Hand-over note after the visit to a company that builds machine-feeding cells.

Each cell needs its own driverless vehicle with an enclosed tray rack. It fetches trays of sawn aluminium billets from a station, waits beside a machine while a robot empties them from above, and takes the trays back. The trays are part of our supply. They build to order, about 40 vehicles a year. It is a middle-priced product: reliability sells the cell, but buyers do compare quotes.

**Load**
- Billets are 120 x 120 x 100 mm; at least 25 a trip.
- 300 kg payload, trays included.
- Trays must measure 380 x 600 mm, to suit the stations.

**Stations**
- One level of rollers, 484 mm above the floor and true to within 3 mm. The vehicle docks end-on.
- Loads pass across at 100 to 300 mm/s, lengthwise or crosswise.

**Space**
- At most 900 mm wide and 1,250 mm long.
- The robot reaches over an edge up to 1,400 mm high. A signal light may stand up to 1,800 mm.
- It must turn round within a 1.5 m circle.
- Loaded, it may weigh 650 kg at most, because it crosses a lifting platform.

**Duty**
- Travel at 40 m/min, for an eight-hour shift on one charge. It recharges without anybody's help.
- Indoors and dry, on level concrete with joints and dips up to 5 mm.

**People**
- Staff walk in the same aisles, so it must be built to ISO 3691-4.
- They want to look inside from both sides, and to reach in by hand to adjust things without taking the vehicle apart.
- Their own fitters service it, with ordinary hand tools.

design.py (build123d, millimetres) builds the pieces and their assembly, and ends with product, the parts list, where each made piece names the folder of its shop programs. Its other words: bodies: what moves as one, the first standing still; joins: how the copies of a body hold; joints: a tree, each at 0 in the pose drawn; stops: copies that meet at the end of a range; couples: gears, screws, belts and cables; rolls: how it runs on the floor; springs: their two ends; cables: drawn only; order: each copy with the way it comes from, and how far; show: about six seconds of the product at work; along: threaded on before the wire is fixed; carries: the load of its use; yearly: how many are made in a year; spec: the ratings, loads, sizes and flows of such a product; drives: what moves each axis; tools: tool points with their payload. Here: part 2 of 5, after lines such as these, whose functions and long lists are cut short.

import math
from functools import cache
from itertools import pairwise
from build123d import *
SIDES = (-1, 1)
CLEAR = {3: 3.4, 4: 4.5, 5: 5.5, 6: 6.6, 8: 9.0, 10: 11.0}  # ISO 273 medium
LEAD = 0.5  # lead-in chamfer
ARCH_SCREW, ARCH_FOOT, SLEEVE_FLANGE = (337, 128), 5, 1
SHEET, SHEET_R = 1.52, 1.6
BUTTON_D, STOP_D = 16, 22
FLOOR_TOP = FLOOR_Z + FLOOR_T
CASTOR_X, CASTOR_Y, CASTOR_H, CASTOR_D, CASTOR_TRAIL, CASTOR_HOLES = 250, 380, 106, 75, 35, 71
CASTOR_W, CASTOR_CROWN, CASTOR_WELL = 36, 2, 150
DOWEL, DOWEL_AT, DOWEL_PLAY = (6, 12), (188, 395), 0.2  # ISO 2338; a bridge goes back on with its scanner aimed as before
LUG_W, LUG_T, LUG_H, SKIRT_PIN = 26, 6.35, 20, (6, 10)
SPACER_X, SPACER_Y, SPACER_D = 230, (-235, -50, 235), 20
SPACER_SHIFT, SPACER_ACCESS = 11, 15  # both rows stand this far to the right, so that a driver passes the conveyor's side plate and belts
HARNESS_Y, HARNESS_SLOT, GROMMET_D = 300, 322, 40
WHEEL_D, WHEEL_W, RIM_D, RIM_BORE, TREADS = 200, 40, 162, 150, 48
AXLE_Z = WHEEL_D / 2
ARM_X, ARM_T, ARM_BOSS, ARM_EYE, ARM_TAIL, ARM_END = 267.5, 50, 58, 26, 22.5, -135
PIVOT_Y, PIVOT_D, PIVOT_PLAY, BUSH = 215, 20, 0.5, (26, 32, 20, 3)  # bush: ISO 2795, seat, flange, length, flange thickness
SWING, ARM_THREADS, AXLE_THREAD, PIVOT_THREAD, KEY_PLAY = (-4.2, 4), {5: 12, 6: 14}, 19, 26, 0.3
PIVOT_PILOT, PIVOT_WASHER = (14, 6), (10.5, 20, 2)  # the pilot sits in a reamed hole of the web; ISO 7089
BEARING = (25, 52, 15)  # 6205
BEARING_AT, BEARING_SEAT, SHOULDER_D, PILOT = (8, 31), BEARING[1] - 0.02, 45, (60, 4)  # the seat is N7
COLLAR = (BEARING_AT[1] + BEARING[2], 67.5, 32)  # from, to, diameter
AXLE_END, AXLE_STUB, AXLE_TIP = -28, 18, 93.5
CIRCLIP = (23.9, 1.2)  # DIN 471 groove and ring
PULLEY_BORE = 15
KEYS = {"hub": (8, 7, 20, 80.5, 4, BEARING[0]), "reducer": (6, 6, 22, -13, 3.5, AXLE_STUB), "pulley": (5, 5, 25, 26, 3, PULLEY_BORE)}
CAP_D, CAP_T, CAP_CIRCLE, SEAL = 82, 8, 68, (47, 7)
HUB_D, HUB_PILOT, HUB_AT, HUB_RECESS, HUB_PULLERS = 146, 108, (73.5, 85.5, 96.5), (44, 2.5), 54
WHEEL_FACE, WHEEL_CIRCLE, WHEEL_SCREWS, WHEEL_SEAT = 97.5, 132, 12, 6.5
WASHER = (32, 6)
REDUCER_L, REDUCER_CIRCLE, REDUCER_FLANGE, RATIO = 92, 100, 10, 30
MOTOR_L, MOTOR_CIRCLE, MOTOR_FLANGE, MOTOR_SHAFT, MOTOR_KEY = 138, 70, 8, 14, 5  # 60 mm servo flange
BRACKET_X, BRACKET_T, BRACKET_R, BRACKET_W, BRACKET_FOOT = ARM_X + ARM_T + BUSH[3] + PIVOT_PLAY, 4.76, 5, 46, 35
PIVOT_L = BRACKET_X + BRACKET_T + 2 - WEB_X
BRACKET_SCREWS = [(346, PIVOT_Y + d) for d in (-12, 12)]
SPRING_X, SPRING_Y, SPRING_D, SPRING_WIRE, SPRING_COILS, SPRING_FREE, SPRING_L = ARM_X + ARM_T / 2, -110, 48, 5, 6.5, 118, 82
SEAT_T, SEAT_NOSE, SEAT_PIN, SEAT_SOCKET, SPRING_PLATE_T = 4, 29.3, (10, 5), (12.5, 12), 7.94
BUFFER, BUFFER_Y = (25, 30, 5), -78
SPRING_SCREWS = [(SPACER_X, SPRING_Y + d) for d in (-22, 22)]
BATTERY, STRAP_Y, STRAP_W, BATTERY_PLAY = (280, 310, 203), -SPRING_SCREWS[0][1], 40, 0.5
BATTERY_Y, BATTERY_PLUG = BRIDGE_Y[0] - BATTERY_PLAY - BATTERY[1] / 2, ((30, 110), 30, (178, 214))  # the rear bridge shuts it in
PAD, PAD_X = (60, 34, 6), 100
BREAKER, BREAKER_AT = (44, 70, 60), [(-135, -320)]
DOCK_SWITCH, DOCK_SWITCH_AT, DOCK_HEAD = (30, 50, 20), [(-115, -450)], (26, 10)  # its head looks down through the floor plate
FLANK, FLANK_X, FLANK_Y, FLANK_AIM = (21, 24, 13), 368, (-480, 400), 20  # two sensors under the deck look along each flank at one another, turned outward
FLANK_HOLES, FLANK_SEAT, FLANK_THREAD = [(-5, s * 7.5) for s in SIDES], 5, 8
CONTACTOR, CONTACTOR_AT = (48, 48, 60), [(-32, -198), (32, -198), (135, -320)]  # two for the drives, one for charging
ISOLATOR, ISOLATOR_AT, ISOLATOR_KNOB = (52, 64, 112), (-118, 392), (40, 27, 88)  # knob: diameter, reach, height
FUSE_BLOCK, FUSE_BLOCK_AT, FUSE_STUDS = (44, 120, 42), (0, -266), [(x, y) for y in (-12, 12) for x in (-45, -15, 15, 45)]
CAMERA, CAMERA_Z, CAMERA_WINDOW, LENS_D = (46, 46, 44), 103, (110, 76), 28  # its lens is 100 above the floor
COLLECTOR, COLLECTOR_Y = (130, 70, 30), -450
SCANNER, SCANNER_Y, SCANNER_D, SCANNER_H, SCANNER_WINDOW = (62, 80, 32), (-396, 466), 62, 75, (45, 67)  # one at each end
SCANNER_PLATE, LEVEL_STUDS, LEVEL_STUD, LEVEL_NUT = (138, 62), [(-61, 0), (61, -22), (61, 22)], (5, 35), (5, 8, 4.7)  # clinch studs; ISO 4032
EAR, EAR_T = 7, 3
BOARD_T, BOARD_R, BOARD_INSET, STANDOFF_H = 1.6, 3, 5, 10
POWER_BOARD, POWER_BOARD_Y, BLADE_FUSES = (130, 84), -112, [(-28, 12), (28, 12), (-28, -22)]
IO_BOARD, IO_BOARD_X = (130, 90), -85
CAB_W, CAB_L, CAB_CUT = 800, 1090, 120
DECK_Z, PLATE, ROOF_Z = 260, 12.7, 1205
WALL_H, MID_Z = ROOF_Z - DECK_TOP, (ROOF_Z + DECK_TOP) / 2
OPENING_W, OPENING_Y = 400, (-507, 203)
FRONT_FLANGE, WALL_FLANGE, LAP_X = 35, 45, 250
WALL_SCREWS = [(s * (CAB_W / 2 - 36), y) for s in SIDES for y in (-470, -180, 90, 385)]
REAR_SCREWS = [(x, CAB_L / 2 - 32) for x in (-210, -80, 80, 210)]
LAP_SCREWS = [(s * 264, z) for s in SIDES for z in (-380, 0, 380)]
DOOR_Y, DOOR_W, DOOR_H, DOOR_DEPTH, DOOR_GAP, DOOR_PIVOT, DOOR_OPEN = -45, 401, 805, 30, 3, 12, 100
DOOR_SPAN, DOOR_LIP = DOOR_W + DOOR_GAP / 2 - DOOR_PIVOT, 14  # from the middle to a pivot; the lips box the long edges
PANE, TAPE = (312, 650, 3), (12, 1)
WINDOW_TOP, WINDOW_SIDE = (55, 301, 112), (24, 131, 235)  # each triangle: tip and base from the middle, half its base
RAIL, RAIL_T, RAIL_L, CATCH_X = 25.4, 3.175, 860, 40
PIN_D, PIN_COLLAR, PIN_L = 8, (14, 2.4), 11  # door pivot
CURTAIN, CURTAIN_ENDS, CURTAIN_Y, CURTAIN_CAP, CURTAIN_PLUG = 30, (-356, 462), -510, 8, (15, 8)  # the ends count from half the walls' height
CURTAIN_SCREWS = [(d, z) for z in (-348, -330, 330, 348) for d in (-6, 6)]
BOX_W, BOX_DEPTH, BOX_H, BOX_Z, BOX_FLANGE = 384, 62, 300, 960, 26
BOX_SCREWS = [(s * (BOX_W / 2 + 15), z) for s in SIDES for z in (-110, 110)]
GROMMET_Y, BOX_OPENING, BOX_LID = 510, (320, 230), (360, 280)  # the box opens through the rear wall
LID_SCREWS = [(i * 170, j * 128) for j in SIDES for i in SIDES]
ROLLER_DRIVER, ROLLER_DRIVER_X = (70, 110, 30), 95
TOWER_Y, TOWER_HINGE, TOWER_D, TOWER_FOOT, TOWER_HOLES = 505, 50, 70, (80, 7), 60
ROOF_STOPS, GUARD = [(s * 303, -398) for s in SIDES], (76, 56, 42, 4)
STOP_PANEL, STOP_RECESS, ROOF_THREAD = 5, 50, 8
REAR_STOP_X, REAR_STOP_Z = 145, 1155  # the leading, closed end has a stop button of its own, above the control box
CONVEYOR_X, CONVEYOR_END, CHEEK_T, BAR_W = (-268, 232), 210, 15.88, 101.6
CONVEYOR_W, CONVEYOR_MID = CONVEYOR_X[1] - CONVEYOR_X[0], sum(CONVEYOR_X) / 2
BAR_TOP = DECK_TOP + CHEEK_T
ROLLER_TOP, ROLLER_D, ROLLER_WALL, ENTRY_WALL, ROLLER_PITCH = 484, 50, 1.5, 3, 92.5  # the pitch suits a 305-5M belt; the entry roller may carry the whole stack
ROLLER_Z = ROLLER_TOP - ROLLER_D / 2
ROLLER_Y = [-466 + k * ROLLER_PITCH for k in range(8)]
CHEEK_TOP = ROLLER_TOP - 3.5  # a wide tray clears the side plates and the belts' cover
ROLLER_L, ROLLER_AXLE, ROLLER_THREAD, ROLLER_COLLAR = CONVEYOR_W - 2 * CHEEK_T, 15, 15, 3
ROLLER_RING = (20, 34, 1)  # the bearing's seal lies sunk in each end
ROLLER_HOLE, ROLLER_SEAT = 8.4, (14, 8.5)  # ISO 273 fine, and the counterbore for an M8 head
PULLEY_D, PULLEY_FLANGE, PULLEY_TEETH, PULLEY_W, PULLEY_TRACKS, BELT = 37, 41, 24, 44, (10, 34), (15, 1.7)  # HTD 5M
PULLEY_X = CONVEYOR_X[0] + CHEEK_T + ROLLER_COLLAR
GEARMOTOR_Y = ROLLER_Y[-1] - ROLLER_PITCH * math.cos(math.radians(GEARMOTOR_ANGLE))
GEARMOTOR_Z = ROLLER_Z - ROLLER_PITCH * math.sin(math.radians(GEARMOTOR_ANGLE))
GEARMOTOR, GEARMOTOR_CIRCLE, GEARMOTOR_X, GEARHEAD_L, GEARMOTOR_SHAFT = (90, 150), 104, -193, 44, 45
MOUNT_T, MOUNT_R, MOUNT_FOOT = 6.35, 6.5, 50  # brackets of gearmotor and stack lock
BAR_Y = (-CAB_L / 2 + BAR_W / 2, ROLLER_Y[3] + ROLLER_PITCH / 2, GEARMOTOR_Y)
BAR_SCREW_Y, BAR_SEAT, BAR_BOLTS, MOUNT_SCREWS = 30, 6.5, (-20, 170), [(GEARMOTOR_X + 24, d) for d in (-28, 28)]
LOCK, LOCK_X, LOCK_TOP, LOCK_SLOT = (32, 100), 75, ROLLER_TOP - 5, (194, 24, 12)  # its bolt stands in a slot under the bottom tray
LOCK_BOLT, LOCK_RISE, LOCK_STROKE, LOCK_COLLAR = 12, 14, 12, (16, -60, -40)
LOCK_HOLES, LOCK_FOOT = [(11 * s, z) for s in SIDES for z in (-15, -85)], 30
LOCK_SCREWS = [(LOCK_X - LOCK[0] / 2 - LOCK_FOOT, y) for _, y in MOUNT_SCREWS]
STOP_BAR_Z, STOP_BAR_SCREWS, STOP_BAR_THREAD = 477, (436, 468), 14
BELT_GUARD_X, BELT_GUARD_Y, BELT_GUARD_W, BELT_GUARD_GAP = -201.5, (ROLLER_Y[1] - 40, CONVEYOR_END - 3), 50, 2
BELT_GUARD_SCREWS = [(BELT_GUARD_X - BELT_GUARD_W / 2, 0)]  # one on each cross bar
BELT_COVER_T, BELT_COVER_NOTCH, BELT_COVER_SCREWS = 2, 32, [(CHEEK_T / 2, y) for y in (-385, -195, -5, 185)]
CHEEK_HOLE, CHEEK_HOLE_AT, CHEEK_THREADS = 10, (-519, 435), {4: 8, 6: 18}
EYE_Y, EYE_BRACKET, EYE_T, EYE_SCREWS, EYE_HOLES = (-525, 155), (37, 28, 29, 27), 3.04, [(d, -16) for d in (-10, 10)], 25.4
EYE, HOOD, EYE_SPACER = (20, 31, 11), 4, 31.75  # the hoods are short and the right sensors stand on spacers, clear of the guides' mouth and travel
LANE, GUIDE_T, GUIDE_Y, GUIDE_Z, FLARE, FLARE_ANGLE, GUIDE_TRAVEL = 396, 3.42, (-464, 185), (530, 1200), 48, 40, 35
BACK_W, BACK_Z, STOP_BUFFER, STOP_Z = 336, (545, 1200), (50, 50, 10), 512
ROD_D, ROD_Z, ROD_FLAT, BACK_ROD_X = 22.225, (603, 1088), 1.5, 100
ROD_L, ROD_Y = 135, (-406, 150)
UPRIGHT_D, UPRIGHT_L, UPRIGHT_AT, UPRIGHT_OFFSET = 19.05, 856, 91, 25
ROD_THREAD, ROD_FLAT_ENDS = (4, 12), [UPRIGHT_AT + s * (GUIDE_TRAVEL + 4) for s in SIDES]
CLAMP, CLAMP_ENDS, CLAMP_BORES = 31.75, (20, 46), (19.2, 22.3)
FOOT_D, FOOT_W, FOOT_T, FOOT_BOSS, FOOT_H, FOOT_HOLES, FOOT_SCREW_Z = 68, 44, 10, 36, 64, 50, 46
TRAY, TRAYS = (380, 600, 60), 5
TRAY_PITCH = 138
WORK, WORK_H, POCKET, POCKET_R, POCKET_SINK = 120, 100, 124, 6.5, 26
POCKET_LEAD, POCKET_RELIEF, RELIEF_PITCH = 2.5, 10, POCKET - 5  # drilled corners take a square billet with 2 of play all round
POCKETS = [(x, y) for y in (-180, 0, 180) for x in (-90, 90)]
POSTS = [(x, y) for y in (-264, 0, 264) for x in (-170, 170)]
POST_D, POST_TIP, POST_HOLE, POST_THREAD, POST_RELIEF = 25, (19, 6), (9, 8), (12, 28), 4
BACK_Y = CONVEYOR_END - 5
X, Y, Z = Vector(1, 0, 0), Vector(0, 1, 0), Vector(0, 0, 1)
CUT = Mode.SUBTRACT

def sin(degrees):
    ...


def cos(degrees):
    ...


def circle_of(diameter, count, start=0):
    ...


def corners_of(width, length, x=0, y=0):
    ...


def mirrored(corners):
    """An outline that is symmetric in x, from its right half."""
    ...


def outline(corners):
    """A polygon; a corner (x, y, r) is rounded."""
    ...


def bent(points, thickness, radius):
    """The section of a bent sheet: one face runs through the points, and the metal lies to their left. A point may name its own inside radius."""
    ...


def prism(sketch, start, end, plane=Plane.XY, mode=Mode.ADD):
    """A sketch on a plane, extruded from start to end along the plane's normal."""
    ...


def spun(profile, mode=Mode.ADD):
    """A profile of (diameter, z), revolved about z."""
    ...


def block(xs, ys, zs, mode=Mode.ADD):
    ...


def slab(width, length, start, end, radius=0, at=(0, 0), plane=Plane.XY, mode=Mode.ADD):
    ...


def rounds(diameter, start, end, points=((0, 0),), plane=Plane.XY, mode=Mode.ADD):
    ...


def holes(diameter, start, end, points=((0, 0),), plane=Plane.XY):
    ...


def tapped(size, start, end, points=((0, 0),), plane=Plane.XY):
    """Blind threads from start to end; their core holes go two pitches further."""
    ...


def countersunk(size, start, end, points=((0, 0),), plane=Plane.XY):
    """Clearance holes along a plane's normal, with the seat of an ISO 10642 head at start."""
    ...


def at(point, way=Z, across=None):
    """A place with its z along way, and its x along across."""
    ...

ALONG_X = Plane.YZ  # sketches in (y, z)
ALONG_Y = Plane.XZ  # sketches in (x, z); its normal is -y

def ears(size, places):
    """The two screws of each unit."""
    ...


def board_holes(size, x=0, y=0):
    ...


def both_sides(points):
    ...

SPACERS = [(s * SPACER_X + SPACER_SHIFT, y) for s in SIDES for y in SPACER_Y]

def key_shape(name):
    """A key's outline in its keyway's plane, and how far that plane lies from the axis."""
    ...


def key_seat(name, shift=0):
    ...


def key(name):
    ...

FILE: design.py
def make_hub_key():
    with BuildPart() as part:
        key("hub")
    return part.part


def make_reducer_key():
    with BuildPart() as part:
        key("reducer")
    return part.part


def make_pulley_key():
    with BuildPart() as part:
        key("pulley")
    return part.part


def keyway(name, start, end):
    width, height = KEYS[name][:2]
    block((-width / 2, width / 2), (0, -key_shape(name)[1] - height - KEY_PLAY), (start, end), CUT)


def make_bearing_spacer():
    with BuildPart() as part:
        rounds(BEARING[0] + 6, BEARING_AT[0] + BEARING[2], BEARING_AT[1])
        holes(BEARING[0] + 0.3, 0, ARM_T)
    return part.part


def make_outer_spacer():
    with BuildPart() as part:
        rounds(BEARING[1] - 0.2, BEARING_AT[0] + BEARING[2], BEARING_AT[1])
        holes(SHOULDER_D, 0, ARM_T)
    return part.part


def make_bearing_cap():
    top, start, spigot = ARM_T + CAP_T, COLLAR[0] + 0.2, BEARING[1] - 0.06
    with BuildPart() as part:
        spun([(SHOULDER_D - 1, start), (spigot - 1, start), (spigot, start + LEAD), (spigot, ARM_T), (CAP_D, ARM_T), (CAP_D, top - LEAD), (CAP_D - 1, top),
              (SEAL[0] + 1, top), (SEAL[0], top - LEAD), (SEAL[0], top - SEAL[1]), (SHOULDER_D - 1, top - SEAL[1])])
        holes(CLEAR[5], ARM_T, top, circle_of(CAP_CIRCLE, 4))
    return part.part


def make_wheel_hub():
    back, seat, face = HUB_AT
    d, pilot, floor = BEARING[0], HUB_PILOT - 0.06, face - HUB_RECESS[1]
    with BuildPart() as part:
        spun([(d, COLLAR[1] + LEAD), (d + 1, COLLAR[1]), (SHOULDER_D, COLLAR[1]), (SHOULDER_D, back), (HUB_D - 1, back), (HUB_D, back + LEAD), (HUB_D, seat), (pilot, seat),
              (pilot, face - 1), (pilot - 2, face), (HUB_RECESS[0], face), (HUB_RECESS[0], floor), (d, floor)])
        keyway("hub", COLLAR[1], face)
        holes(6, back, seat, circle_of(WHEEL_CIRCLE, WHEEL_SCREWS, 15))
        holes(6, back, face, circle_of(HUB_PULLERS, 2))
    return part.part


def make_hub_washer():
    with BuildPart() as part:
        start = HUB_AT[2] - HUB_RECESS[1]
        spun([(CLEAR[8], start), (WASHER[0], start), (WASHER[0], start + WASHER[1] - LEAD), (WASHER[0] - 1, start + WASHER[1]), (CLEAR[8], start + WASHER[1])])
        countersunk(8, start + WASHER[1], start)
    return part.part


def make_wheel_core():
    back, seat = WHEEL_FACE - WHEEL_W, HUB_AT[1]
    with BuildPart() as part:
        spun([(RIM_BORE, back), (RIM_D - 2, back), (RIM_D, back + 1), (RIM_D, WHEEL_FACE - LEAD), (RIM_D - 1, WHEEL_FACE), (HUB_PILOT + 2, WHEEL_FACE), (HUB_PILOT, WHEEL_FACE - 1),
              (HUB_PILOT, seat + LEAD), (HUB_PILOT + 1, seat), (RIM_BORE, seat)])
        points = circle_of(WHEEL_CIRCLE, WHEEL_SCREWS, 15)
        holes(CLEAR[6], seat, WHEEL_FACE, points)
        holes(11, WHEEL_FACE - WHEEL_SEAT, WHEEL_FACE, points)
        holes(5, seat, WHEEL_FACE, circle_of(WHEEL_CIRCLE, 4, 30))  # threads that jack the wheel off its pilot
    return part.part


def make_tyre():
    back, bore = WHEEL_FACE - WHEEL_W, RIM_D + 0.08
    with BuildPart() as part:
        spun([(bore, back), (WHEEL_D - 14, back), (WHEEL_D, back + 6), (WHEEL_D, WHEEL_FACE - 6), (WHEEL_D - 14, WHEEL_FACE), (bore, WHEEL_FACE)])
        for z, start in ((back + 10, 0.25), (WHEEL_FACE - 10, 0.75)):
            with Locations((0, 0, z)), PolarLocations(WHEEL_D / 2, TREADS, 360 / TREADS * start):
                Box(5, 3, 15, mode=CUT)
    return part.part


def make_pivot_pin():
    pilot, length = PIVOT_PILOT[0] - 0.03, PIVOT_PILOT[1]
    with BuildPart() as part:
        spun([(0, -length), (pilot - 1, -length), (pilot, LEAD - length), (pilot, 0), (PIVOT_D - 0.05, 0), (PIVOT_D - 0.05, PIVOT_L - 1), (PIVOT_D - 2, PIVOT_L), (0, PIVOT_L)])
        tapped(10, -length, PIVOT_THREAD - length)
    return part.part


def make_pivot_bracket():
    top = AXLE_Z - FLOOR_TOP + BRACKET_W / 2
    with BuildPart() as part:
        prism(bent([(0, top), (0, 0), (BRACKET_FOOT, 0)], BRACKET_T, BRACKET_R), -BRACKET_W / 2, BRACKET_W / 2, ALONG_Y)
        fillet(part.edges().filter_by(Axis.X).group_by(Axis.Z)[-1], 15)
        holes(PIVOT_D + 0.1, 0, BRACKET_T, [(0, AXLE_Z - FLOOR_TOP)], ALONG_X)
        holes(CLEAR[5] + 0.5, 0, BRACKET_T, [(x - BRACKET_X, y - PIVOT_Y) for x, y in BRACKET_SCREWS])
    return part.part


SPRING_PLATE_HOLES = [(0, y - SPRING_Y) for _, y in SPRING_SCREWS]


def make_spring_plate():
    reach = SPRING_X - SPACER_X
    with BuildPart() as part:
        prism(outline([(-16, -40, 6), (20, -40, 20), (reach + 26, -24, 12), (reach + 26, 24, 12), (20, 40, 20), (-16, 40, 6)]), 0, SPRING_PLATE_T)
        holes(CLEAR[6], 0, SPRING_PLATE_T, SPRING_PLATE_HOLES)
        holes(SEAT_PIN[0] + 0.4, 0, SPRING_PLATE_T, [(reach, 0)])
    return part.part


def seat_profile():
    """Flange and nose. The nose guides the spring, and meets the other seat's at the end of the travel."""
    bore = SPRING_D - 2 * SPRING_WIRE - 1
    return [(SPRING_D + 2, 0), (SPRING_D + 2, SEAT_T), (bore, SEAT_T), (bore, SEAT_T + 8), (18, SEAT_T + SEAT_NOSE), (0, SEAT_T + SEAT_NOSE)]


def make_spring_seat():
    """Its pin stands in the spring plate."""
    pin, length = SEAT_PIN[0] - 0.1, SEAT_PIN[1]
    with BuildPart() as part:
        spun([(0, -length), (pin - 1, -length), (pin, LEAD - length), (pin, 0), *seat_profile()])
    return part.part


def make_lower_spring_seat():
    """Rides on the tip of the preload screw."""
    bore, depth = SEAT_SOCKET
    with BuildPart() as part:
        spun([(0, depth), (bore, depth), (bore, LEAD), (bore + 1, 0), *seat_profile()])
    return part.part


def make_suspension_spring():
    with BuildPart() as part:
        rounds(SPRING_D, 0, SPRING_L)
        holes(SPRING_D - 2 * SPRING_WIRE, 0, SPRING_L)
    return part.part


# Deck and roof

def deck_outline():
    return outline(mirrored([(CAB_W / 2, -CAB_L / 2), (CAB_W / 2, CAB_L / 2 - CAB_CUT), (CAB_W / 2 - CAB_CUT, CAB_L / 2)]))


# Each pair of rods has an upright: where the rods meet their plate, the way they point, and the way from the upright to them
STATIONS = [(Vector(s * (LANE / 2 + GUIDE_T), y), X * s, Y * way) for s in SIDES for y, way in zip(ROD_Y, (1, -1))]
STATIONS += [(Vector(s * BACK_ROD_X, BACK_Y + GUIDE_T), Y, X * -s) for s in SIDES]
UPRIGHTS = [(root + out * UPRIGHT_AT - across * UPRIGHT_OFFSET, across) for root, out, across in STATIONS]
FOOT_SCREWS = [tuple(spot + across * (s * FOOT_HOLES / 2))[:2] for spot, across in UPRIGHTS for s in SIDES]
# Each flank sensor lies on the deck's underside, with x the way that it looks and z down
FLANKS = [at((s * FLANK_X, FLANK_Y[e > 0], DECK_Z), -Z, Vector(s * sin(FLANK_AIM), -e * cos(FLANK_AIM))) for s, e in ((1, -1), (-1, -1), (-1, 1), (1, 1))]
FLANK_SCREWS = [tuple((seat * Pos(*hole)).position)[:2] for seat in FLANKS for hole in FLANK_HOLES]
BAR_SCREWS = [(x, y) for y in BAR_Y[1:] for x in BAR_BOLTS]
CHEEK_SCREWS = [(s * (CONVEYOR_W - CHEEK_T) / 2, d * BAR_SCREW_Y) for s in SIDES for d in SIDES]
TOWER_SCREWS = corners_of(TOWER_HOLES, TOWER_HOLES, 0, TOWER_Y)


def make_deck():
    with BuildPart() as part:
        prism(deck_outline(), 0, PLATE)
        countersunk(6, PLATE, 0, SPACERS)
        holes(8, 0, PLATE, BAR_SCREWS)
        holes(6, 0, PLATE, FOOT_SCREWS)
        holes(5, 0, PLATE, [*WALL_SCREWS, *REAR_SCREWS])
        holes(GROMMET_D, 0, PLATE, [(SPACER_X, HARNESS_Y)])
        tapped(3, 0, FLANK_THREAD, FLANK_SCREWS)
    return part.part


def make_roof():
    with BuildPart() as part:
        prism(deck_outline(), 0, PLATE)
        slab(OPENING_W, OPENING_Y[1] - OPENING_Y[0], 0, PLATE, 2, (0, sum(OPENING_Y) / 2), mode=CUT)
        holes(STOP_D + 0.5, 0, PLATE, ROOF_STOPS)  # IEC 60947-5-1 panel hole
        holes(STOP_RECESS, 0, PLATE - STOP_PANEL, ROOF_STOPS)
        holes(14, 0, PLATE, [(0, TOWER_Y)])
        tapped(5, 0, ROOF_THREAD, [*WALL_SCREWS, *REAR_SCREWS])
        tapped(5, PLATE, PLATE - ROOF_THREAD, TOWER_SCREWS)
    return part.part


# Cabinet: z counts from half the walls' height, about which each side frame is symmetric

FOLD = SHEET + SHEET_R  # what a square bend takes of each flange
RELIEF = 2


def end_flanges(plane, start, end, notch):
    """Folds a wall's top and bottom inward. The plane's x runs inward from the wall's outer face."""
    half = WALL_H / 2
    for way in SIDES:
        slab(20, 2 * notch, start - RELIEF, end + RELIEF, 0, (0, way * half), plane, CUT)
    for way in SIDES:
        path = [(WALL_FLANGE, way * half), (0, way * half), (0, way * (half - notch - 1))]
        prism(bent(path[::way], SHEET, SHEET_R), start, end, plane)


def make_side_frame():
    """The left one; turned over, it is the right one."""
    w, l, half = CAB_W / 2, CAB_L / 2, WALL_H / 2
    with BuildPart() as part:
        prism(bent([(-LAP_X, l - SHEET), (CAB_CUT - w - SHEET, l - SHEET), (-w, l - CAB_CUT), (-w, -l), (FRONT_FLANGE - w, -l)], SHEET, SHEET_R), 0.3 - half, half - 0.3)
        end_flanges(Plane((-w, 0, 0), X, -Y), CAB_CUT + 12 - l, l - 12, FOLD + 1.5)
        slab(2 * DOOR_W + 3 * DOOR_GAP, DOOR_H + 2 * DOOR_GAP, -w, 5 - w, 1, (DOOR_Y, 0), ALONG_X, CUT)
        holes(CLEAR[5], -half, half, [p for p in WALL_SCREWS if p[0] < 0])
        with BuildSketch(ALONG_X.offset(-w)):
            with Locations(*[(CURTAIN_Y + d, z) for d, z in CURTAIN_SCREWS]):
                SlotCenterToCenter(2, CLEAR[3], rotation=90)
        extrude(amount=SHEET, mode=CUT)
        holes(6.4, -l, 5 - l, [p for p in LAP_SCREWS if p[0] < 0], ALONG_Y)  # M5 clinch nuts
    return part.part


IO_HOLES = board_holes(IO_BOARD, IO_BOARD_X)
ROLLER_DRIVER_HOLES = ears(ROLLER_DRIVER, [(ROLLER_DRIVER_X, 0)])


def make_rear_wall():
    l, half, reach = CAB_L / 2, WALL_H / 2, LAP_X - 6
    with BuildPart() as part:
        block((CAB_CUT - CAB_W / 2, CAB_W / 2 - CAB_CUT), (l - SHEET, l), (0.3 - half, half - 0.3))
        end_flanges(Plane((0, l, 0), -Y, -X), -reach, reach, FOLD + 1.5)
        holes(CLEAR[5], -half, half, REAR_SCREWS)
        slab(24, 40, half - 3, half, 6, (0, TOWER_Y - 8), mode=CUT)
        holes(CLEAR[5], -l, 5 - l, [*LAP_SCREWS, *[(x, z + BOX_Z - MID_Z) for x, z in BOX_SCREWS]], ALONG_Y)
        slab(*BOX_OPENING, -l, 5 - l, 10, (0, BOX_Z - MID_Z), ALONG_Y, CUT)
        holes(6.4, -l, 5 - l, [(x, z + BOX_Z - MID_Z) for x, z in LID_SCREWS], ALONG_Y)  # M5 clinch nuts
        holes(STOP_D + 0.5, -l, 5 - l, [(REAR_STOP_X, REAR_STOP_Z - MID_Z)], ALONG_Y)  # IEC 60947-5-1 panel hole
    return part.part


def make_control_box():
    """Its flanges lie on y = 0. Board and driver stand on its floor, with their sockets towards the lid."""
    w, h = BOX_W / 2, BOX_H / 2
    with BuildPart() as part:
        prism(bent([(w + BOX_FLANGE, 0), (w - SHEET, 0), (w - SHEET, SHEET - BOX_DEPTH), (SHEET - w, SHEET - BOX_DEPTH), (SHEET - w, 0), (-w - BOX_FLANGE, 0)], SHEET, SHEET_R), FOLD + 1 - h, h - FOLD - 1)
        prism(bent([(-0.5, h), (-BOX_DEPTH, h), (-BOX_DEPTH, -h), (-0.5, -h)], SHEET, SHEET_R), FOLD + 1 - w, w - FOLD - 1, ALONG_X)
        holes(6.4, 0, 5, BOX_SCREWS, ALONG_Y)  # M5 clinch nuts
        holes(4.2, BOX_DEPTH - 5, BOX_DEPTH, [*IO_HOLES, *ROLLER_DRIVER_HOLES], ALONG_Y)  # M3 clinch standoffs
        holes(GROMMET_D, -h, h, [(0, GROMMET_Y - CAB_L / 2 + SHEET)])
    return part.part


def make_box_lid():
    with BuildPart() as part:
        slab(*BOX_LID, 0, SHEET, 6)
        holes(CLEAR[5], 0, SHEET, LID_SCREWS)
    return part.part


def make_door():
    """About its pivot: x along the leaf, y inward."""
    p, h, middle = DOOR_PIVOT, DOOR_H / 2, DOOR_W / 2 - DOOR_PIVOT
    (tip, base, half), (side_tip, side_base, side_half) = WINDOW_TOP, WINDOW_SIDE
    with BuildPart() as part:
        section = [(DOOR_LIP - p, DOOR_DEPTH - p), (-p, DOOR_DEPTH - p), (-p, -p), (DOOR_W - p, -p), (DOOR_W - p, DOOR_DEPTH - p), (DOOR_W - p - DOOR_LIP, DOOR_DEPTH - p)]
        prism(bent(section, SHEET, SHEET_R), FOLD + 0.5 - h, h - FOLD - 0.5)
        prism(bent([(DOOR_DEPTH - p, h), (-p, h), (-p, -h), (DOOR_DEPTH - p, -h)], SHEET, SHEET_R), FOLD + 0.5 - p, DOOR_W - p - FOLD - 0.5, ALONG_X)
        for s in SIDES:
            prism(outline([(middle, s * tip, 5), (middle - half, s * base, 5), (middle + half, s * base, 5)]), 0, p, ALONG_Y, CUT)
            prism(outline([(middle + s * side_tip, 0, 10), (middle + s * side_base, -side_half, 4), (middle + s * side_base, side_half, 4)]), 0, p, ALONG_Y, CUT)
        holes(PIN_D + 0.5, -h, h)
    return part.part


def make_door_pane():
    with BuildPart() as part:
        slab(*PANE[:2], 0, PANE[2], 3)
    return part.part


RAIL_PIVOTS = [(s * DOOR_SPAN, DOOR_PIVOT - SHEET) for s in SIDES]
CATCH_SCREWS = [(s * CATCH_X + d, 16) for s in SIDES for d in (-10, 10)]


def make_door_rail():
    """Along x, with its heel on the wall at the edge of the opening: y inward, z away from the doors"""
    with BuildPart() as part:
        prism(outline([(0, 0), (RAIL, 0), (RAIL, RAIL_T), (RAIL_T, RAIL_T), (RAIL_T, RAIL), (0, RAIL)]), -RAIL_L / 2, RAIL_L / 2, ALONG_X)
        holes(CLEAR[5], 0, RAIL_T, RAIL_PIVOTS)
        holes(3, 0, RAIL_T, CATCH_SCREWS)
    return part.part


def make_door_pivot():
    d, t = PIN_COLLAR
    with BuildPart() as part:
        spun([(5, 0), (d, 0), (d, t), (PIN_D, t), (PIN_D, PIN_L - 0.6), (PIN_D - 1.2, PIN_L), (5, PIN_L)])
    return part.part


# Conveyor

CHEEK_FACE_SCREWS = [(y + d, CHEEK_TOP + z) for y in EYE_Y for d, z in EYE_SCREWS]
CHEEK_EDGE_SCREWS = [(CHEEK_T / 2, y + d * BAR_SCREW_Y) for y in BAR_Y for d in SIDES]
ROLLER_AXES = [(y, ROLLER_Z) for y in ROLLER_Y]


def cheek():
    """The left side plate, with its outer face on x = 0. The rollers' axles are screwed to both plates, and keep them upright and apart."""
    block((0, CHEEK_T), (-CAB_L / 2, CONVEYOR_END), (BAR_TOP, CHEEK_TOP))
    holes(ROLLER_HOLE, 0, CHEEK_T, ROLLER_AXES, ALONG_X)
    holes(ROLLER_SEAT[0], 0, ROLLER_SEAT[1], ROLLER_AXES, ALONG_X)
    holes(CHEEK_HOLE, 0, CHEEK_T, [CHEEK_HOLE_AT], ALONG_X)
    tapped(4, 0, CHEEK_THREADS[4], CHEEK_FACE_SCREWS, ALONG_X)
    tapped(6, BAR_TOP, BAR_TOP + CHEEK_THREADS[6], CHEEK_EDGE_SCREWS)
    tapped(6, -CONVEYOR_END, STOP_BAR_THREAD - CONVEYOR_END, [(CHEEK_T / 2, z) for z in STOP_BAR_SCREWS], ALONG_Y)


def make_left_conveyor_side():
    with BuildPart() as part:
        cheek()
        tapped(4, CHEEK_TOP, CHEEK_TOP - CHEEK_THREADS[4], BELT_COVER_SCREWS)
    return part.part


def make_right_conveyor_side():
    with BuildPart() as part:
        cheek()
        mirror(about=Plane.YZ, mode=Mode.REPLACE)
    return part.part


def bar():
    slab(CONVEYOR_W, BAR_W, 0, CHEEK_T)
    holes(CLEAR[6], 0, CHEEK_T, CHEEK_SCREWS)
    holes(11, 0, BAR_SEAT, CHEEK_SCREWS)


def make_front_bar():
    with BuildPart() as part:
        bar()
    return part.part


def make_cross_bar():
    with BuildPart() as part:
        bar()
        holes(CLEAR[8], 0, CHEEK_T, [(x - CONVEYOR_MID, 0) for x in BAR_BOLTS])
        holes(6, 0, CHEEK_T, [(x - CONVEYOR_MID, y) for x, y in MOUNT_SCREWS + LOCK_SCREWS + BELT_GUARD_SCREWS])
    return part.part


STOP_BAR_HOLES = {6: both_sides([((CONVEYOR_W - CHEEK_T) / 2, z - STOP_BAR_Z) for z in STOP_BAR_SCREWS]), 10: [(s * BACK_ROD_X - CONVEYOR_MID, STOP_Z - STOP_BAR_Z) for s in SIDES]}


def make_stop_bar():
    """Closes the conveyor's far end, and carries the buffers that the stack runs against"""
    with BuildPart() as part:
        slab(CONVEYOR_W, BAR_W, 0, CHEEK_T)
        for size, points in STOP_BAR_HOLES.items():
            holes(CLEAR[size], 0, CHEEK_T, points)
    return part.part


def make_motor_bracket():
    """About the gearmotor's axis, with its face on x = 0"""
    foot, half = BAR_TOP - GEARMOTOR_Z, GEARMOTOR[0] / 2 + 3
    with BuildPart() as part:
        prism(bent([(-MOUNT_T, half), (-MOUNT_T, foot), (MOUNT_FOOT - MOUNT_T, foot)], MOUNT_T, MOUNT_R), -half, half, ALONG_Y)
        fillet(part.edges().filter_by(Axis.X).group_by(Axis.Z)[-1], 6)
        holes(42, -MOUNT_T, 0, plane=ALONG_X)
        holes(6, -MOUNT_T, 0, circle_of(GEARMOTOR_CIRCLE, 4, 45), ALONG_X)
        with BuildSketch(Plane.XY.offset(foot)):
            with Locations(*[(x - GEARMOTOR_X, y) for x, y in MOUNT_SCREWS]):
                SlotCenterToCenter(8, CLEAR[6], rotation=90)  # the belt is tensioned along these
        extrude(amount=MOUNT_T, mode=CUT)
    return part.part


def make_lock_bracket():
    """Stands on the middle bar, with the lock on x = 0; its neck passes between two rollers"""
    high, neck, half = LOCK_TOP - BAR_TOP, LOCK[0] / 2, BAR_W / 2 - 3
    with BuildPart() as part:
        prism(bent([(0, high), (0, 0), (MOUNT_FOOT, 0)], MOUNT_T, MOUNT_R), -half, half, ALONG_Y)
        prism(outline(mirrored([(half, -1), (half, 40), (neck, high - 50, 20), (neck, high, 4)])), -1, MOUNT_FOOT + 1, ALONG_X, Mode.INTERSECT)
        holes(CLEAR[6] + 0.4, 0, MOUNT_T, [(LOCK_FOOT, y) for _, y in LOCK_SCREWS])
        holes(CLEAR[5], 0, MOUNT_T, [(y, high + z) for y, z in LOCK_HOLES], ALONG_X)
    return part.part


def make_belt_guard():
    """A trough on both cross bars. With the left side plate and the belt cover it shuts the belts in; its comb rises between the rollers"""
    (front, back), width, high, axis = BELT_GUARD_Y, BELT_GUARD_W, CHEEK_TOP - BAR_TOP, ROLLER_Z - BAR_TOP
    notch, motor = ROLLER_D + 2 * BELT_GUARD_GAP, PULLEY_FLANGE + 9
    with BuildPart() as part:
        prism(bent([(0, high), (0, SHEET), (-width, SHEET)], SHEET, SHEET_R), FOLD - back, -front - FOLD, ALONG_Y)
        prism(bent([(-width, back), (0, back), (0, front), (-width, front)], SHEET, SHEET_R), FOLD + RELIEF + 0.5, high)
        for y in ROLLER_Y[1:]:
            holes(notch, 0, SHEET, [(y, axis)], ALONG_X)
            slab(notch, notch, -SHEET_R, SHEET, 0, (y, axis + notch / 2), ALONG_X, CUT)
        block((-width, SHEET), (ROLLER_Y[-1], back + SHEET), (axis - 18, high), CUT)
        holes(motor, 0, SHEET, [(GEARMOTOR_Y, GEARMOTOR_Z - BAR_TOP)], ALONG_X)
        holes(CLEAR[6], 0, SHEET, [(x - BELT_GUARD_X, bar + y) for bar in BAR_Y[1:] for x, y in BELT_GUARD_SCREWS])
        holes(SPACER_ACCESS, 0, SHEET, [(x - BELT_GUARD_X, y) for x, y in SPACERS if x < 0 and y < back])  # the deck's screws pass here
    return part.part

def make_belt_cover():
    """A clear strip over pulleys and belts, 1.5 below the trays. It lies on the left side plate and on the guard's comb"""
    width, tubes = BELT_GUARD_X + 4 - CONVEYOR_X[0], PULLEY_X + PULLEY_W - 1 - CONVEYOR_X[0]
    with BuildPart() as part:
        block((0, width), (BELT_GUARD_Y[0] - FOLD, CONVEYOR_END - 0.5), (0, BELT_COVER_T))
        for y in ROLLER_Y[1:]:
            slab(20, BELT_COVER_NOTCH, 0, BELT_COVER_T, 2, (tubes + 10, y), mode=CUT)
        holes(CLEAR[4] + 1, 0, BELT_COVER_T, BELT_COVER_SCREWS)
    return part.part


EYE_SEATS = [(EYE_BRACKET[1] - EYE[0], s * EYE_HOLES / 2) for s in SIDES]


def make_sensor_bracket():
    """From the top outer edge of a side plate, with x inward."""
    width, reach, up, down = EYE_BRACKET
    with BuildPart() as part:
        prism(bent([(reach, up), (-EYE_T, up), (-EYE_T, -down)], EYE_T, EYE_T), -width / 2, width / 2, ALONG_Y)
        holes(CLEAR[4], -EYE_T, 0, EYE_SCREWS, ALONG_X)
        holes(3, up - EYE_T, up, EYE_SEATS)
    return part.part


def make_sensor_spacer():
    """Between the right side plate and a sensor bracket"""
    with BuildPart() as part:
        slab(EYE_BRACKET[0], EYE_SPACER, 0, EYE_SPACER, 0, (0, EYE_SCREWS[0][1]), ALONG_X)
        holes(CLEAR[4], 0, EYE_SPACER, EYE_SCREWS, ALONG_X)
    return part.part


# Guides

GUIDE_SCREWS, BACK_SCREWS = [(y, z) for y in ROD_Y for z in ROD_Z], both_sides([(BACK_ROD_X, z) for z in ROD_Z])


def guide():
    """The right guide, with the lane's side on x = 0. Its screws lie flush."""
    front, back = GUIDE_Y
    prism(bent([(0, back), (0, front), (FLARE * sin(FLARE_ANGLE), front - FLARE * cos(FLARE_ANGLE))], GUIDE_T, 4), *GUIDE_Z)
    countersunk(ROD_THREAD[0], 0, GUIDE_T, GUIDE_SCREWS, ALONG_X)


def make_right_guide():
    with BuildPart() as part:
        guide()
    return part.part


def make_left_guide():
    with BuildPart() as part:
        guide()
        mirror(about=Plane.YZ, mode=Mode.REPLACE)
    return part.part


def make_back_plate():
    with BuildPart() as part:
        slab(BACK_W, BACK_Z[1] - BACK_Z[0], 0, GUIDE_T, 4, (0, sum(BACK_Z) / 2))
        countersunk(ROD_THREAD[0], GUIDE_T, 0, BACK_SCREWS)
    return part.part


def make_guide_rod():
    """The clamp's set screw bears on the flat, whose ends limit the travel."""
    with BuildPart() as part:
        spun([(0, 0), (ROD_D - 1, 0), (ROD_D, LEAD), (ROD_D, ROD_L - 2), (ROD_D - 4, ROD_L), (0, ROD_L)])
        tapped(ROD_THREAD[0], 0, ROD_THREAD[1])
        block((ROD_D / 2 - ROD_FLAT, ROD_D), (-ROD_D, ROD_D), ROD_FLAT_ENDS, CUT)
    return part.part


def make_upright():
    with BuildPart() as part:
        spun([(0, 0), (UPRIGHT_D - 2, 0), (UPRIGHT_D, 1), (UPRIGHT_D, UPRIGHT_L - 1), (UPRIGHT_D - 2, UPRIGHT_L), (0, UPRIGHT_L)])
    return part.part


def make_cross_clamp():
    """The upright runs along z, the rod along y."""
    half, (behind, ahead) = CLAMP / 2, CLAMP_ENDS
    with BuildPart() as part:
        block((-behind, ahead), (-half, half), (-half, half))
        holes(CLAMP_BORES[0], -half, half)
        holes(CLAMP_BORES[1], -half, half, [(UPRIGHT_OFFSET, 0)], ALONG_Y)
        chamfer(part.edges().filter_by(GeomType.CIRCLE), LEAD)
        holes(8, -behind, 0, plane=ALONG_X)
        holes(8, UPRIGHT_OFFSET, ahead, plane=ALONG_X)
    return part.part


def make_upright_foot():
    bore = CLAMP_BORES[0]
    with BuildPart() as part:
        spun([(bore, 0), (FOOT_D, 0), (FOOT_D, FOOT_T - 1), (FOOT_D - 2, FOOT_T), (FOOT_BOSS, FOOT_T), (FOOT_BOSS, FOOT_H - 2), (FOOT_BOSS - 4, FOOT_H), (bore + 1, FOOT_H), (bore, FOOT_H - LEAD)])
        slab(FOOT_D, FOOT_W, 0, FOOT_H, mode=Mode.INTERSECT)
        holes(CLEAR[6], 0, FOOT_T, circle_of(FOOT_HOLES, 2))
        holes(8, 0, FOOT_BOSS, [(0, FOOT_SCREW_Z)], ALONG_X)
    return part.part


# Tray stack

POCKET_CORNERS = [corner for spot in POCKETS for corner in corners_of(RELIEF_PITCH, RELIEF_PITCH, *spot)]


def make_tray():
    with BuildPart() as part:
        slab(*TRAY[:2], 0, TRAY[2])
        for spot in POCKETS:
            slab(POCKET, POCKET, TRAY[2] - POCKET_SINK, TRAY[2], POCKET_R, spot, mode=CUT)
        chamfer([edge for wire in part.faces().sort_by(Axis.Z)[-1].inner_wires() for edge in wire.edges()], POCKET_LEAD)
        holes(POCKET_RELIEF, TRAY[2] - POCKET_SINK, TRAY[2], POCKET_CORNERS)
        tapped(POST_THREAD[0], TRAY[2], TRAY[2] - POST_THREAD[1] - 3, POSTS)
        holes(POST_TIP[0] + 1, 0, POST_TIP[1] + 1, POSTS)  # the posts of the tier below nest here
        slab(*LOCK_SLOT[:2], 0, LOCK_SLOT[2], POCKET_R, mode=CUT)  # for the stack lock, whichever end comes first
    return part.part


def make_tray_post():
    high, (size, length), (tip, rise) = TRAY_PITCH - TRAY[2], POST_THREAD, POST_TIP
    with BuildPart() as part:
        spun([(0, -length), (size - 3, -length), (size, 1.5 - length), (size, -POST_RELIEF), (size - 3, -POST_RELIEF), (size - 3, 0), (POST_D, 0), (POST_D, high - LEAD), (POST_D - 1, high),
              (tip, high), (tip, high + rise - 1.5), (tip - 3, high + rise), (0, high + rise)])
        holes(POST_HOLE[0], high + rise - POST_HOLE[1], high + rise)
    return part.part


def make_workpiece():
    with BuildPart() as part:
        slab(WORK, WORK, 0, WORK_H)
    return part.part


# Boards

def board(size):
    slab(*size, 0, BOARD_T, BOARD_R)
    holes(3.2, 0, BOARD_T, board_holes(size))


def make_power_board():
    """Fuses the wheel drivers and the roller driver behind the contactors"""
    with BuildPart() as part:
        board(POWER_BOARD)
        holes(2.4, 0, BOARD_T, BLADE_FUSES)  # the fuse holders' pegs
    return part.part


def make_io_board():
    """Reads the light barriers and switches the tower light, on the CAN bus"""
    with BuildPart() as part:
        board(IO_BOARD)
    return part.part


# Standard parts. A screw's origin is the face that bears on the work, and its shank points to -z

def socket(across, top, depth):
    with BuildSketch() as hexagon:
        RegularPolygon(across / 2, 6, major_radius=False)
    prism(hexagon.sketch, top - depth, top, mode=CUT)


@cache
def make_screw(kind, size, length):
    shank = [(0, -length), (size - 1.2, -length), (size, 0.6 - length)]
    with BuildPart() as part:
        if kind == "ISO4762":
            head, key = {3: (5.5, 2.5), 4: (7, 3), 5: (8.5, 4), 6: (10, 5), 8: (13, 6), 10: (16, 8)}[size]
            spun([*shank, (size, 0), (head, 0), (head, 0.9 * size), (0.9 * head, size), (0, size)])
            socket(key, size, 0.55 * size)
        elif kind == "ISO7380":
            head, high = {3: 5.7, 4: 7.6, 5: 9.5, 6: 10.5, 8: 14}[size], 0.55 * size
            spun([*shank, (size, 0), (head, 0), (head, 0.15 * high), (0.9 * head, 0.4 * high), (0.7 * size, high), (0, high)])
            socket(0.55 * size, high, 0.6 * high)
        elif kind == "ISO4017":
            across, high = {6: (10, 4), 12: (18, 7.5)}[size]
            spun([*shank, (size, 0), (0, 0)])
            with BuildSketch():
                RegularPolygon(across / 2, 6, major_radius=False)
            extrude(amount=high)
        elif kind == "ISO10642":
            spun([*shank, (size, -0.62 * size), (2.24 * size, 0), (0, 0)])
            socket(0.62 * size, 0, 0.4 * size)
        else:
            spun([*shank, (size, 0), (0, 0)])
            socket(size / 2, 0, size / 2)
    return part.part


def ring(bore, outside, start, end):
    with BuildPart() as part:
        rounds(outside, start, end)
        holes(bore, start, end)
    return part.part


def make_inner_ring(bore, outside, width):
    return ring(bore, bore + 0.32 * (outside - bore), 0, width)


def make_outer_ring(bore, outside, width):
    return ring(bore + 0.32 * (outside - bore) + 0.2, outside, 0, width)


def make_nut(size, across, height):
    with BuildPart() as part:
        with BuildSketch():
            RegularPolygon(across / 2, 6, major_radius=False)
        extrude(amount=height)
        holes(size, 0, height)
    return part.part


def make_dowel():
    d, length = DOWEL
    with BuildPart() as part:
        rounds(d, 0, length)
        chamfer(part.edges().filter_by(GeomType.CIRCLE), 0.6)
    return part.part


def make_clinch_stud():
    """From the sheet's far face, in which its head lies flush."""
    size, length = LEVEL_STUD
    with BuildPart() as part:
        spun([(0, 0), (size, 0), (size, length - 0.6), (size - 1.2, length), (0, length)])
    return part.part


def make_clinch_nut():
    with BuildPart() as part:
        spun([(5, -0.9), (6.4, -0.9), (6.4, 0), (8.7, 0), (8.7, 2), (5, 2)])
    return part.part


def make_weld_pin():
    d, length = SKIRT_PIN
    with BuildPart() as part:
        spun([(0, 0), (d, 0), (d, length - 1), (d - 2, length), (0, length)])
    return part.part


def make_sleeve(size, length):
    """Takes a screw's preload, so that the plastic under it doesn't creep."""
    bore, outside, flange = size + 0.3, size + 2.2, 2.5 * size
    with BuildPart() as part:
        spun([(bore, 0), (outside, 0), (outside, length), (flange, length), (flange, length + SLEEVE_FLANGE), (bore, length + SLEEVE_FLANGE)])
    return part.part


def make_pane_tape():
    width, thickness = TAPE
    with BuildPart() as part:
        slab(*PANE[:2], 0, thickness, 3)
        slab(PANE[0] - 2 * width, PANE[1] - 2 * width, 0, thickness, mode=CUT)
    return part.part


def make_standoff(size, across, height, stud):
    """Hexagonal, with a male and a female end."""
    with BuildPart() as part:
        with BuildSketch():
            RegularPolygon(across / 2, 6, major_radius=False)
        extrude(amount=height)
        rounds(size, -stud, 0)
        holes(size, height - 2.5 * size, height)
    return part.part


def make_circlip():
    groove, thickness = CIRCLIP
    with BuildPart() as part:
        rounds(groove + 8, BEARING_AT[0] - thickness, BEARING_AT[0])
        holes(groove, 0, ARM_T)
        block((-2, 2), (0, groove), (0, ARM_T), CUT)
    return part.part


def make_shaft_seal():
    """Drawn free: its lip is 0.6 under the axle, and its case 0.3 over the bore."""
    start, collar, case = ARM_T + CAP_T - SEAL[1], COLLAR[2], SEAL[0] + 0.3
    with BuildPart() as part:
        spun([(collar - 0.6, start + 2), (collar + 4, start), (case, start), (case, start + SEAL[1]), (collar + 3, start + SEAL[1]), (collar - 0.6, start + 3)])
    return part.part


def make_pivot_bush():
    seat, flange, length, thickness = BUSH
    with BuildPart() as part:
        spun([(PIVOT_D, -thickness), (flange, -thickness), (flange, 0), (seat + 0.03, 0), (seat + 0.03, length - thickness - LEAD), (seat - 1, length - thickness), (PIVOT_D, length - thickness)])
    return part.part


def make_buffer():
    """Its stud is cut off flush under the floor."""
    with BuildPart() as part:
        rounds(BUFFER[0], 0, BUFFER[1])
        fillet(part.edges().group_by(Axis.Z)[-1], 0.5)
        rounds(6, -BUFFER[2], 0)
    return part.part


def make_grommet(hole, thickness):
    with BuildPart() as part:
        spun([(hole - 6, -2), (hole + 3, -2), (hole + 3, 0), (hole, 0), (hole, thickness), (hole + 6, thickness), (hole + 6, thickness + 2), (hole - 6, thickness + 2)])
    return part.part


# Bought drive units

SUN_AT, MOTOR_FACE = (3.2 - REDUCER_L, -46), -REDUCER_L


def make_reducer_housing():
    with BuildPart() as part:
        slab(90, 90, -REDUCER_FLANGE, 0, 8)
        rounds(PILOT[0] - 0.04, 0, PILOT[1] - LEAD)
        rounds(80, 20 - REDUCER_L, 0)
        slab(62, 62, -REDUCER_L, 20 - REDUCER_L, 4)
        holes(40, -REDUCER_L, PILOT[1])
        holes(50, -REDUCER_L, 3.5 - REDUCER_L)
        holes(CLEAR[6], -REDUCER_FLANGE, 0, circle_of(REDUCER_CIRCLE, 4, 45))
        holes(5, -REDUCER_L, 12 - REDUCER_L, circle_of(MOTOR_CIRCLE, 4, 45))
    return part.part


def make_reducer_output():
    with BuildPart() as part:
        rounds(39.9, SUN_AT[1] + 0.2, PILOT[1] - LEAD)
        holes(AXLE_STUB, AXLE_END - 2, PILOT[1])
        keyway("reducer", AXLE_END - 2, PILOT[1])
    return part.part


def make_reducer_input():
    with BuildPart() as part:
        rounds(39.9, *SUN_AT)
        holes(MOTOR_SHAFT, SUN_AT[0], MOTOR_FACE + 32)
        slab(MOTOR_KEY, MOTOR_KEY, SUN_AT[0], MOTOR_FACE + 32, 0, (0, MOTOR_SHAFT / 2), mode=CUT)
    return part.part


def make_wheel_motor():
    """Flange, stator, brake and encoder cap, with the plugs towards the drivers."""
    end = MOTOR_FACE - MOTOR_L
    with BuildPart() as part:
        slab(60, 60, MOTOR_FACE - MOTOR_FLANGE, MOTOR_FACE, 4)
        spun([(0, MOTOR_FACE + 3), (49.96, MOTOR_FACE + 3), (49.96, MOTOR_FACE), (59, MOTOR_FACE), (59, end + 56), (57, end + 56), (57, end + 54), (59, end + 54),
              (59, end + 22), (54, end + 22), (54, end + 3), (48, end), (0, end)])
        block((-10, 10), (-42, -20), (end + 30, end + 52))
        block((-8, 8), (-39, -20), (end + 4, end + 20))
        holes(MOTOR_SHAFT + 0.1, end + 6, MOTOR_FACE + 3)
        holes(37, end + 62, MOTOR_FACE - 14)
        holes(CLEAR[5], MOTOR_FACE - MOTOR_FLANGE, MOTOR_FACE, circle_of(MOTOR_CIRCLE, 4, 45))
    return part.part


def make_wheel_rotor():
    end = MOTOR_FACE - MOTOR_L
    with BuildPart() as part:
        rounds(MOTOR_SHAFT, end + 6.3, MOTOR_FACE + 30)
        rounds(36, end + 62.3, MOTOR_FACE - 14.3)
        slab(MOTOR_KEY, MOTOR_KEY - 1, MOTOR_FACE + 8, MOTOR_FACE + 28, 0, (0, MOTOR_SHAFT / 2))
    return part.part


def make_castor_plate():
    with BuildPart() as part:
        slab(90, 90, CASTOR_H - 5, CASTOR_H, 8)
        rounds(62, CASTOR_H - 14, CASTOR_H - 5)
        rounds(20, CASTOR_H - 24, CASTOR_H - 5)
        rounds(30, CASTOR_H - 27, CASTOR_H - 24)
        holes(CLEAR[8], CASTOR_H - 5, CASTOR_H, corners_of(CASTOR_HOLES, CASTOR_HOLES))
    return part.part


def make_castor_fork():
    top, axle, inside = CASTOR_H - 14, CASTOR_D / 2, CASTOR_W / 2 + 1
    with BuildPart() as part:
        prism(outline([(-22, top - 5), (24, top - 5), (CASTOR_TRAIL + 15, axle - 12, 9), (CASTOR_TRAIL - 11, axle - 12, 9)]), -inside - 4, inside + 4, ALONG_X)
        block((-inside, inside), (-60, 60), (0, top), CUT)
        rounds(62, top - 9.9, top)
        holes(20.1, top - 10, top)
        rounds(12, -inside - 5, inside + 5, [(CASTOR_TRAIL, axle)], ALONG_X)
    return part.part


def make_castor_wheel():
    """Its tread is crowned, so that it swivels lightly."""
    half = CASTOR_W / 2
    side = [(12.1, half + 0.8), (24, half + 0.8), (24, half - 4), (52, half - 4), (56, half), (CASTOR_D - 2 * CASTOR_CROWN, half, 3), (CASTOR_D, half / 3, 40)]
    with BuildPart() as part:
        spun([*[(d, -z, *r) for d, z, *r in side], *side[::-1]])
    return part.part


def make_gearmotor():
    """From its mounting face back along z."""
    side, length = GEARMOTOR
    with BuildPart() as part:
        slab(side, side, 0, GEARHEAD_L, 6)
        spun([(0, -3), (40, -3), (40, 0), (side - 4, 0), (side - 4, length - 40), (side - 14, length - 40), (side - 14, length - 4), (side - 22, length), (0, length)])
        block((-12, 12), (0, side / 2 + 6), (length - 72, length - 46))
        holes(PULLEY_BORE + 0.1, -3, 30)
        holes(CLEAR[6], 0, GEARHEAD_L, circle_of(GEARMOTOR_CIRCLE, 4, 45))
    return part.part


def make_gearmotor_shaft():
    with BuildPart() as part:
        rounds(PULLEY_BORE - 0.02, -GEARMOTOR_SHAFT, 29.8)
        key_seat("pulley", PULLEY_X - GEARMOTOR_X)
    return part.part


def toothed_tracks(bore):
    rounds(PULLEY_FLANGE, 0, PULLEY_W)
    for middle in PULLEY_TRACKS:
        track = [middle + s * (BELT[0] / 2 + 1) for s in SIDES]
        holes(PULLEY_FLANGE + 1, *track)
        rounds(PULLEY_D, *track)
        holes(3.1, *track, circle_of(PULLEY_D - 1.4, PULLEY_TEETH))
    holes(bore, 0, PULLEY_W)


def make_pulley():
    with BuildPart() as part:
        toothed_tracks(PULLEY_BORE)
        keyway("pulley", 0, PULLEY_W)
        holes(5, PULLEY_BORE / 2, PULLEY_D, [(0, PULLEY_W / 2)], ALONG_Y)
    return part.part


def make_roller_axle():
    """From the left side plate's inner face."""
    end = [(0, 0), (16, 0), (17, LEAD), (17, ROLLER_COLLAR - 0.2), (ROLLER_AXLE, ROLLER_COLLAR - 0.2)]
    with BuildPart() as part:
        spun([*end, *[(d, ROLLER_L - z) for d, z in reversed(end)]])
        holes(8, 0, ROLLER_THREAD)
        holes(8, ROLLER_L - ROLLER_THREAD, ROLLER_L)
    return part.part


def seal_ring(face, way):
    inner, outer, depth = ROLLER_RING
    spun([(inner, face), (outer, face), (outer, face + way * depth), (inner, face + way * depth)], CUT)


def make_roller_head():
    with BuildPart() as part:
        toothed_tracks(ROLLER_AXLE + 0.1)
        seal_ring(0, 1)
    return part.part


def make_roller_tube(start, wall=ROLLER_WALL):
    """The ball bearings in its two end caps are left undrawn"""
    end, cap = ROLLER_L - ROLLER_COLLAR, 16
    with BuildPart() as part:
        rounds(ROLLER_D, start, end)
        chamfer(part.edges().filter_by(GeomType.CIRCLE), 1)
        holes(ROLLER_AXLE + 0.1, start, end)
        holes(ROLLER_D - 2 * wall, start + cap, end - cap)
        seal_ring(start, 1)
        seal_ring(end, -1)
    return part.part


def make_belt():
    """Its teeth are left undrawn"""
    with BuildPart() as part:
        with BuildSketch(Plane.XY.offset(-BELT[0] / 2)):
            with Locations((ROLLER_PITCH / 2, 0)):
                SlotCenterToCenter(ROLLER_PITCH, PULLEY_D + 2 * BELT[1])
                SlotCenterToCenter(ROLLER_PITCH, PULLEY_D, mode=CUT)
        extrude(amount=BELT[0])
    return part.part


def make_stack_lock():
    """From its top face down."""
    (side, length), (collar, low, high) = LOCK, LOCK_COLLAR
    with BuildPart() as part:
        slab(side, side, -length, 0, 2)
        holes(LOCK_BOLT + 0.1, high, 0)
        holes(collar + 0.2, low - LOCK_STROKE, high)
        holes(5, -side / 2, 12 - side / 2, LOCK_HOLES, ALONG_X)
    return part.part


def make_lock_bolt():
    d, (collar, low, high) = LOCK_BOLT, LOCK_COLLAR
    with BuildPart() as part:
        spun([(0, low), (collar, low), (collar, high), (d, high), (d, LOCK_RISE - 1), (d - 2, LOCK_RISE), (0, LOCK_RISE)])
    return part.part


# Bought electrics

def cased(size, fins=0, plugs=0, hole=CLEAR[4]):
    """A closed unit on a foot with two ears, with cooling fins or two rows of sockets on top"""
    width, length, height = size
    slab(width, length, 0, height, 3)
    slab(min(width, 30), length + 4 * EAR, 0, EAR_T, 4)
    holes(hole, 0, EAR_T, ears(size, [(0, 0)]))
    for k in range(fins):
        slab(3, length * 0.6, height - 6, height, 0, ((k - (fins - 1) / 2) * 7, 0), mode=CUT)
    for k in range(plugs):
        for end in SIDES:
            slab(width / plugs - 6, 10, height - 8, height, 0, ((k - (plugs - 1) / 2) * (width - 4) / plugs, end * (length / 2 - 10)), mode=CUT)


def make_unit(size, fins=0, plugs=0, hole=CLEAR[4]):
    with BuildPart() as part:
        cased(size, fins, plugs, hole)
    return part.part


def make_contactor():
    with BuildPart() as part:
        cased((*CONTACTOR[:2], 12))
        rounds(CONTACTOR[0] - 2, 0, CONTACTOR[2] - 10)
        rounds(8, 0, CONTACTOR[2], [(0, -12), (0, 12)])
    return part.part


def make_isolator():
    """Its knob looks along x."""
    diameter, reach, height = ISOLATOR_KNOB
    face = ISOLATOR[0] / 2
    with BuildPart() as part:
        cased(ISOLATOR)
        rounds(diameter, face, face + reach - 15, [(0, height)], ALONG_X)
        slab(10, diameter - 2, face, face + reach, 4, (0, height), ALONG_X)
    return part.part


def make_fuse_block():
    with BuildPart() as part:
        cased((*FUSE_BLOCK[:2], FUSE_BLOCK[2] - 10))
        rounds(8, 0, FUSE_BLOCK[2], [(y, x) for x, y in FUSE_STUDS])
    return part.part


def make_camera():
    with BuildPart() as part:
        cased(CAMERA, plugs=1)
        rounds(LENS_D, -3, 0)
    return part.part


def make_collector():
    """Its two shoes meet the charging plate in the floor."""
    with BuildPart() as part:
        cased(COLLECTOR, plugs=2)
        for side in SIDES:
            slab(36, 40, -12, 0, 4, (side * 30, 0))
    return part.part


def make_scanner():
    low, high = SCANNER_WINDOW
    with BuildPart() as part:
        cased(SCANNER)
        spun([(0, 0), (SCANNER_D - 2, 0), (SCANNER_D - 2, low), (SCANNER_D - 14, low), (SCANNER_D - 4, high), (SCANNER_D - 2, high), (SCANNER_D - 2, SCANNER_H, 3), (0, SCANNER_H)])
    return part.part


def make_flank_sensor():
    """Its membrane looks along x"""
    length, width, height = FLANK
    with BuildPart() as part:
        slab(length, width, 0, height, 3)
        holes(10, length / 2 - 0.5, length / 2, [(0, height / 2)], ALONG_X)
        holes(CLEAR[3], 0, height, FLANK_HOLES)
        holes(6, height - FLANK_SEAT, height, FLANK_HOLES)
    return part.part


def make_dock_switch():
    with BuildPart() as part:
        cased(DOCK_SWITCH, plugs=1)
        rounds(DOCK_HEAD[0], -DOCK_HEAD[1], 0)
    return part.part


def make_breaker():
    """Its feed comes in between the six channels' sockets."""
    with BuildPart() as part:
        cased(BREAKER, plugs=3)
        slab(14, 12, BREAKER[2] - 8, BREAKER[2], mode=CUT)
    return part.part


def make_battery():
    (width, length, height), (xs, reach, zs) = BATTERY, BATTERY_PLUG
    with BuildPart() as part:
        slab(width, length, 0, height, 8)
        for side in SIDES:
            slab(50, 90, height - 25, height, 6, (side * PAD_X, 50), mode=CUT)
        slab(110, 30, -length / 2, 25 - length / 2, 10, (0, 50), ALONG_Y, CUT)  # the grip that it is drawn out by
        block(xs, (0, length / 2 + reach), [z - FLOOR_TOP for z in zs])  # plug with two poles and the CAN link
    return part.part


def make_button():
    with BuildPart() as part:
        spun([(0, -32), (BUTTON_D - 3, -32), (BUTTON_D - 3, -18), (BUTTON_D, -18), (BUTTON_D, 0), (18.5, 0), (18.5, 1.2), (16.5, 2.4), (13, 2.4), (13, 1.6), (12, 1.6), (12, 2.6), (0, 3)])
    return part.part


def make_service_socket():
    with BuildPart() as part:
        rounds(BUTTON_D, -22, 0)
        slab(25, 19, 0, 4, 3)
        slab(13, 6, -6, 4, mode=CUT)
    return part.part


def make_charging_socket():
    """With its cap on"""
    with BuildPart() as part:
        spun([(0, -42), (STOP_D - 2, -42), (STOP_D - 2, -22), (STOP_D, -22), (STOP_D, 0), (30, 0), (30, 3), (24, 3), (24, 4), (28, 4), (28, 11, 2), (0, 11)])
    return part.part


def make_release_switch():
    with BuildPart() as part:
        spun([(0, -42), (STOP_D - 2, -42), (STOP_D - 2, -22), (STOP_D, -22), (STOP_D, 0), (29, 0), (29, 3), (20, 5), (20, 9), (0, 9)])
        slab(2, 9, 3, 9, mode=CUT)
    return part.part
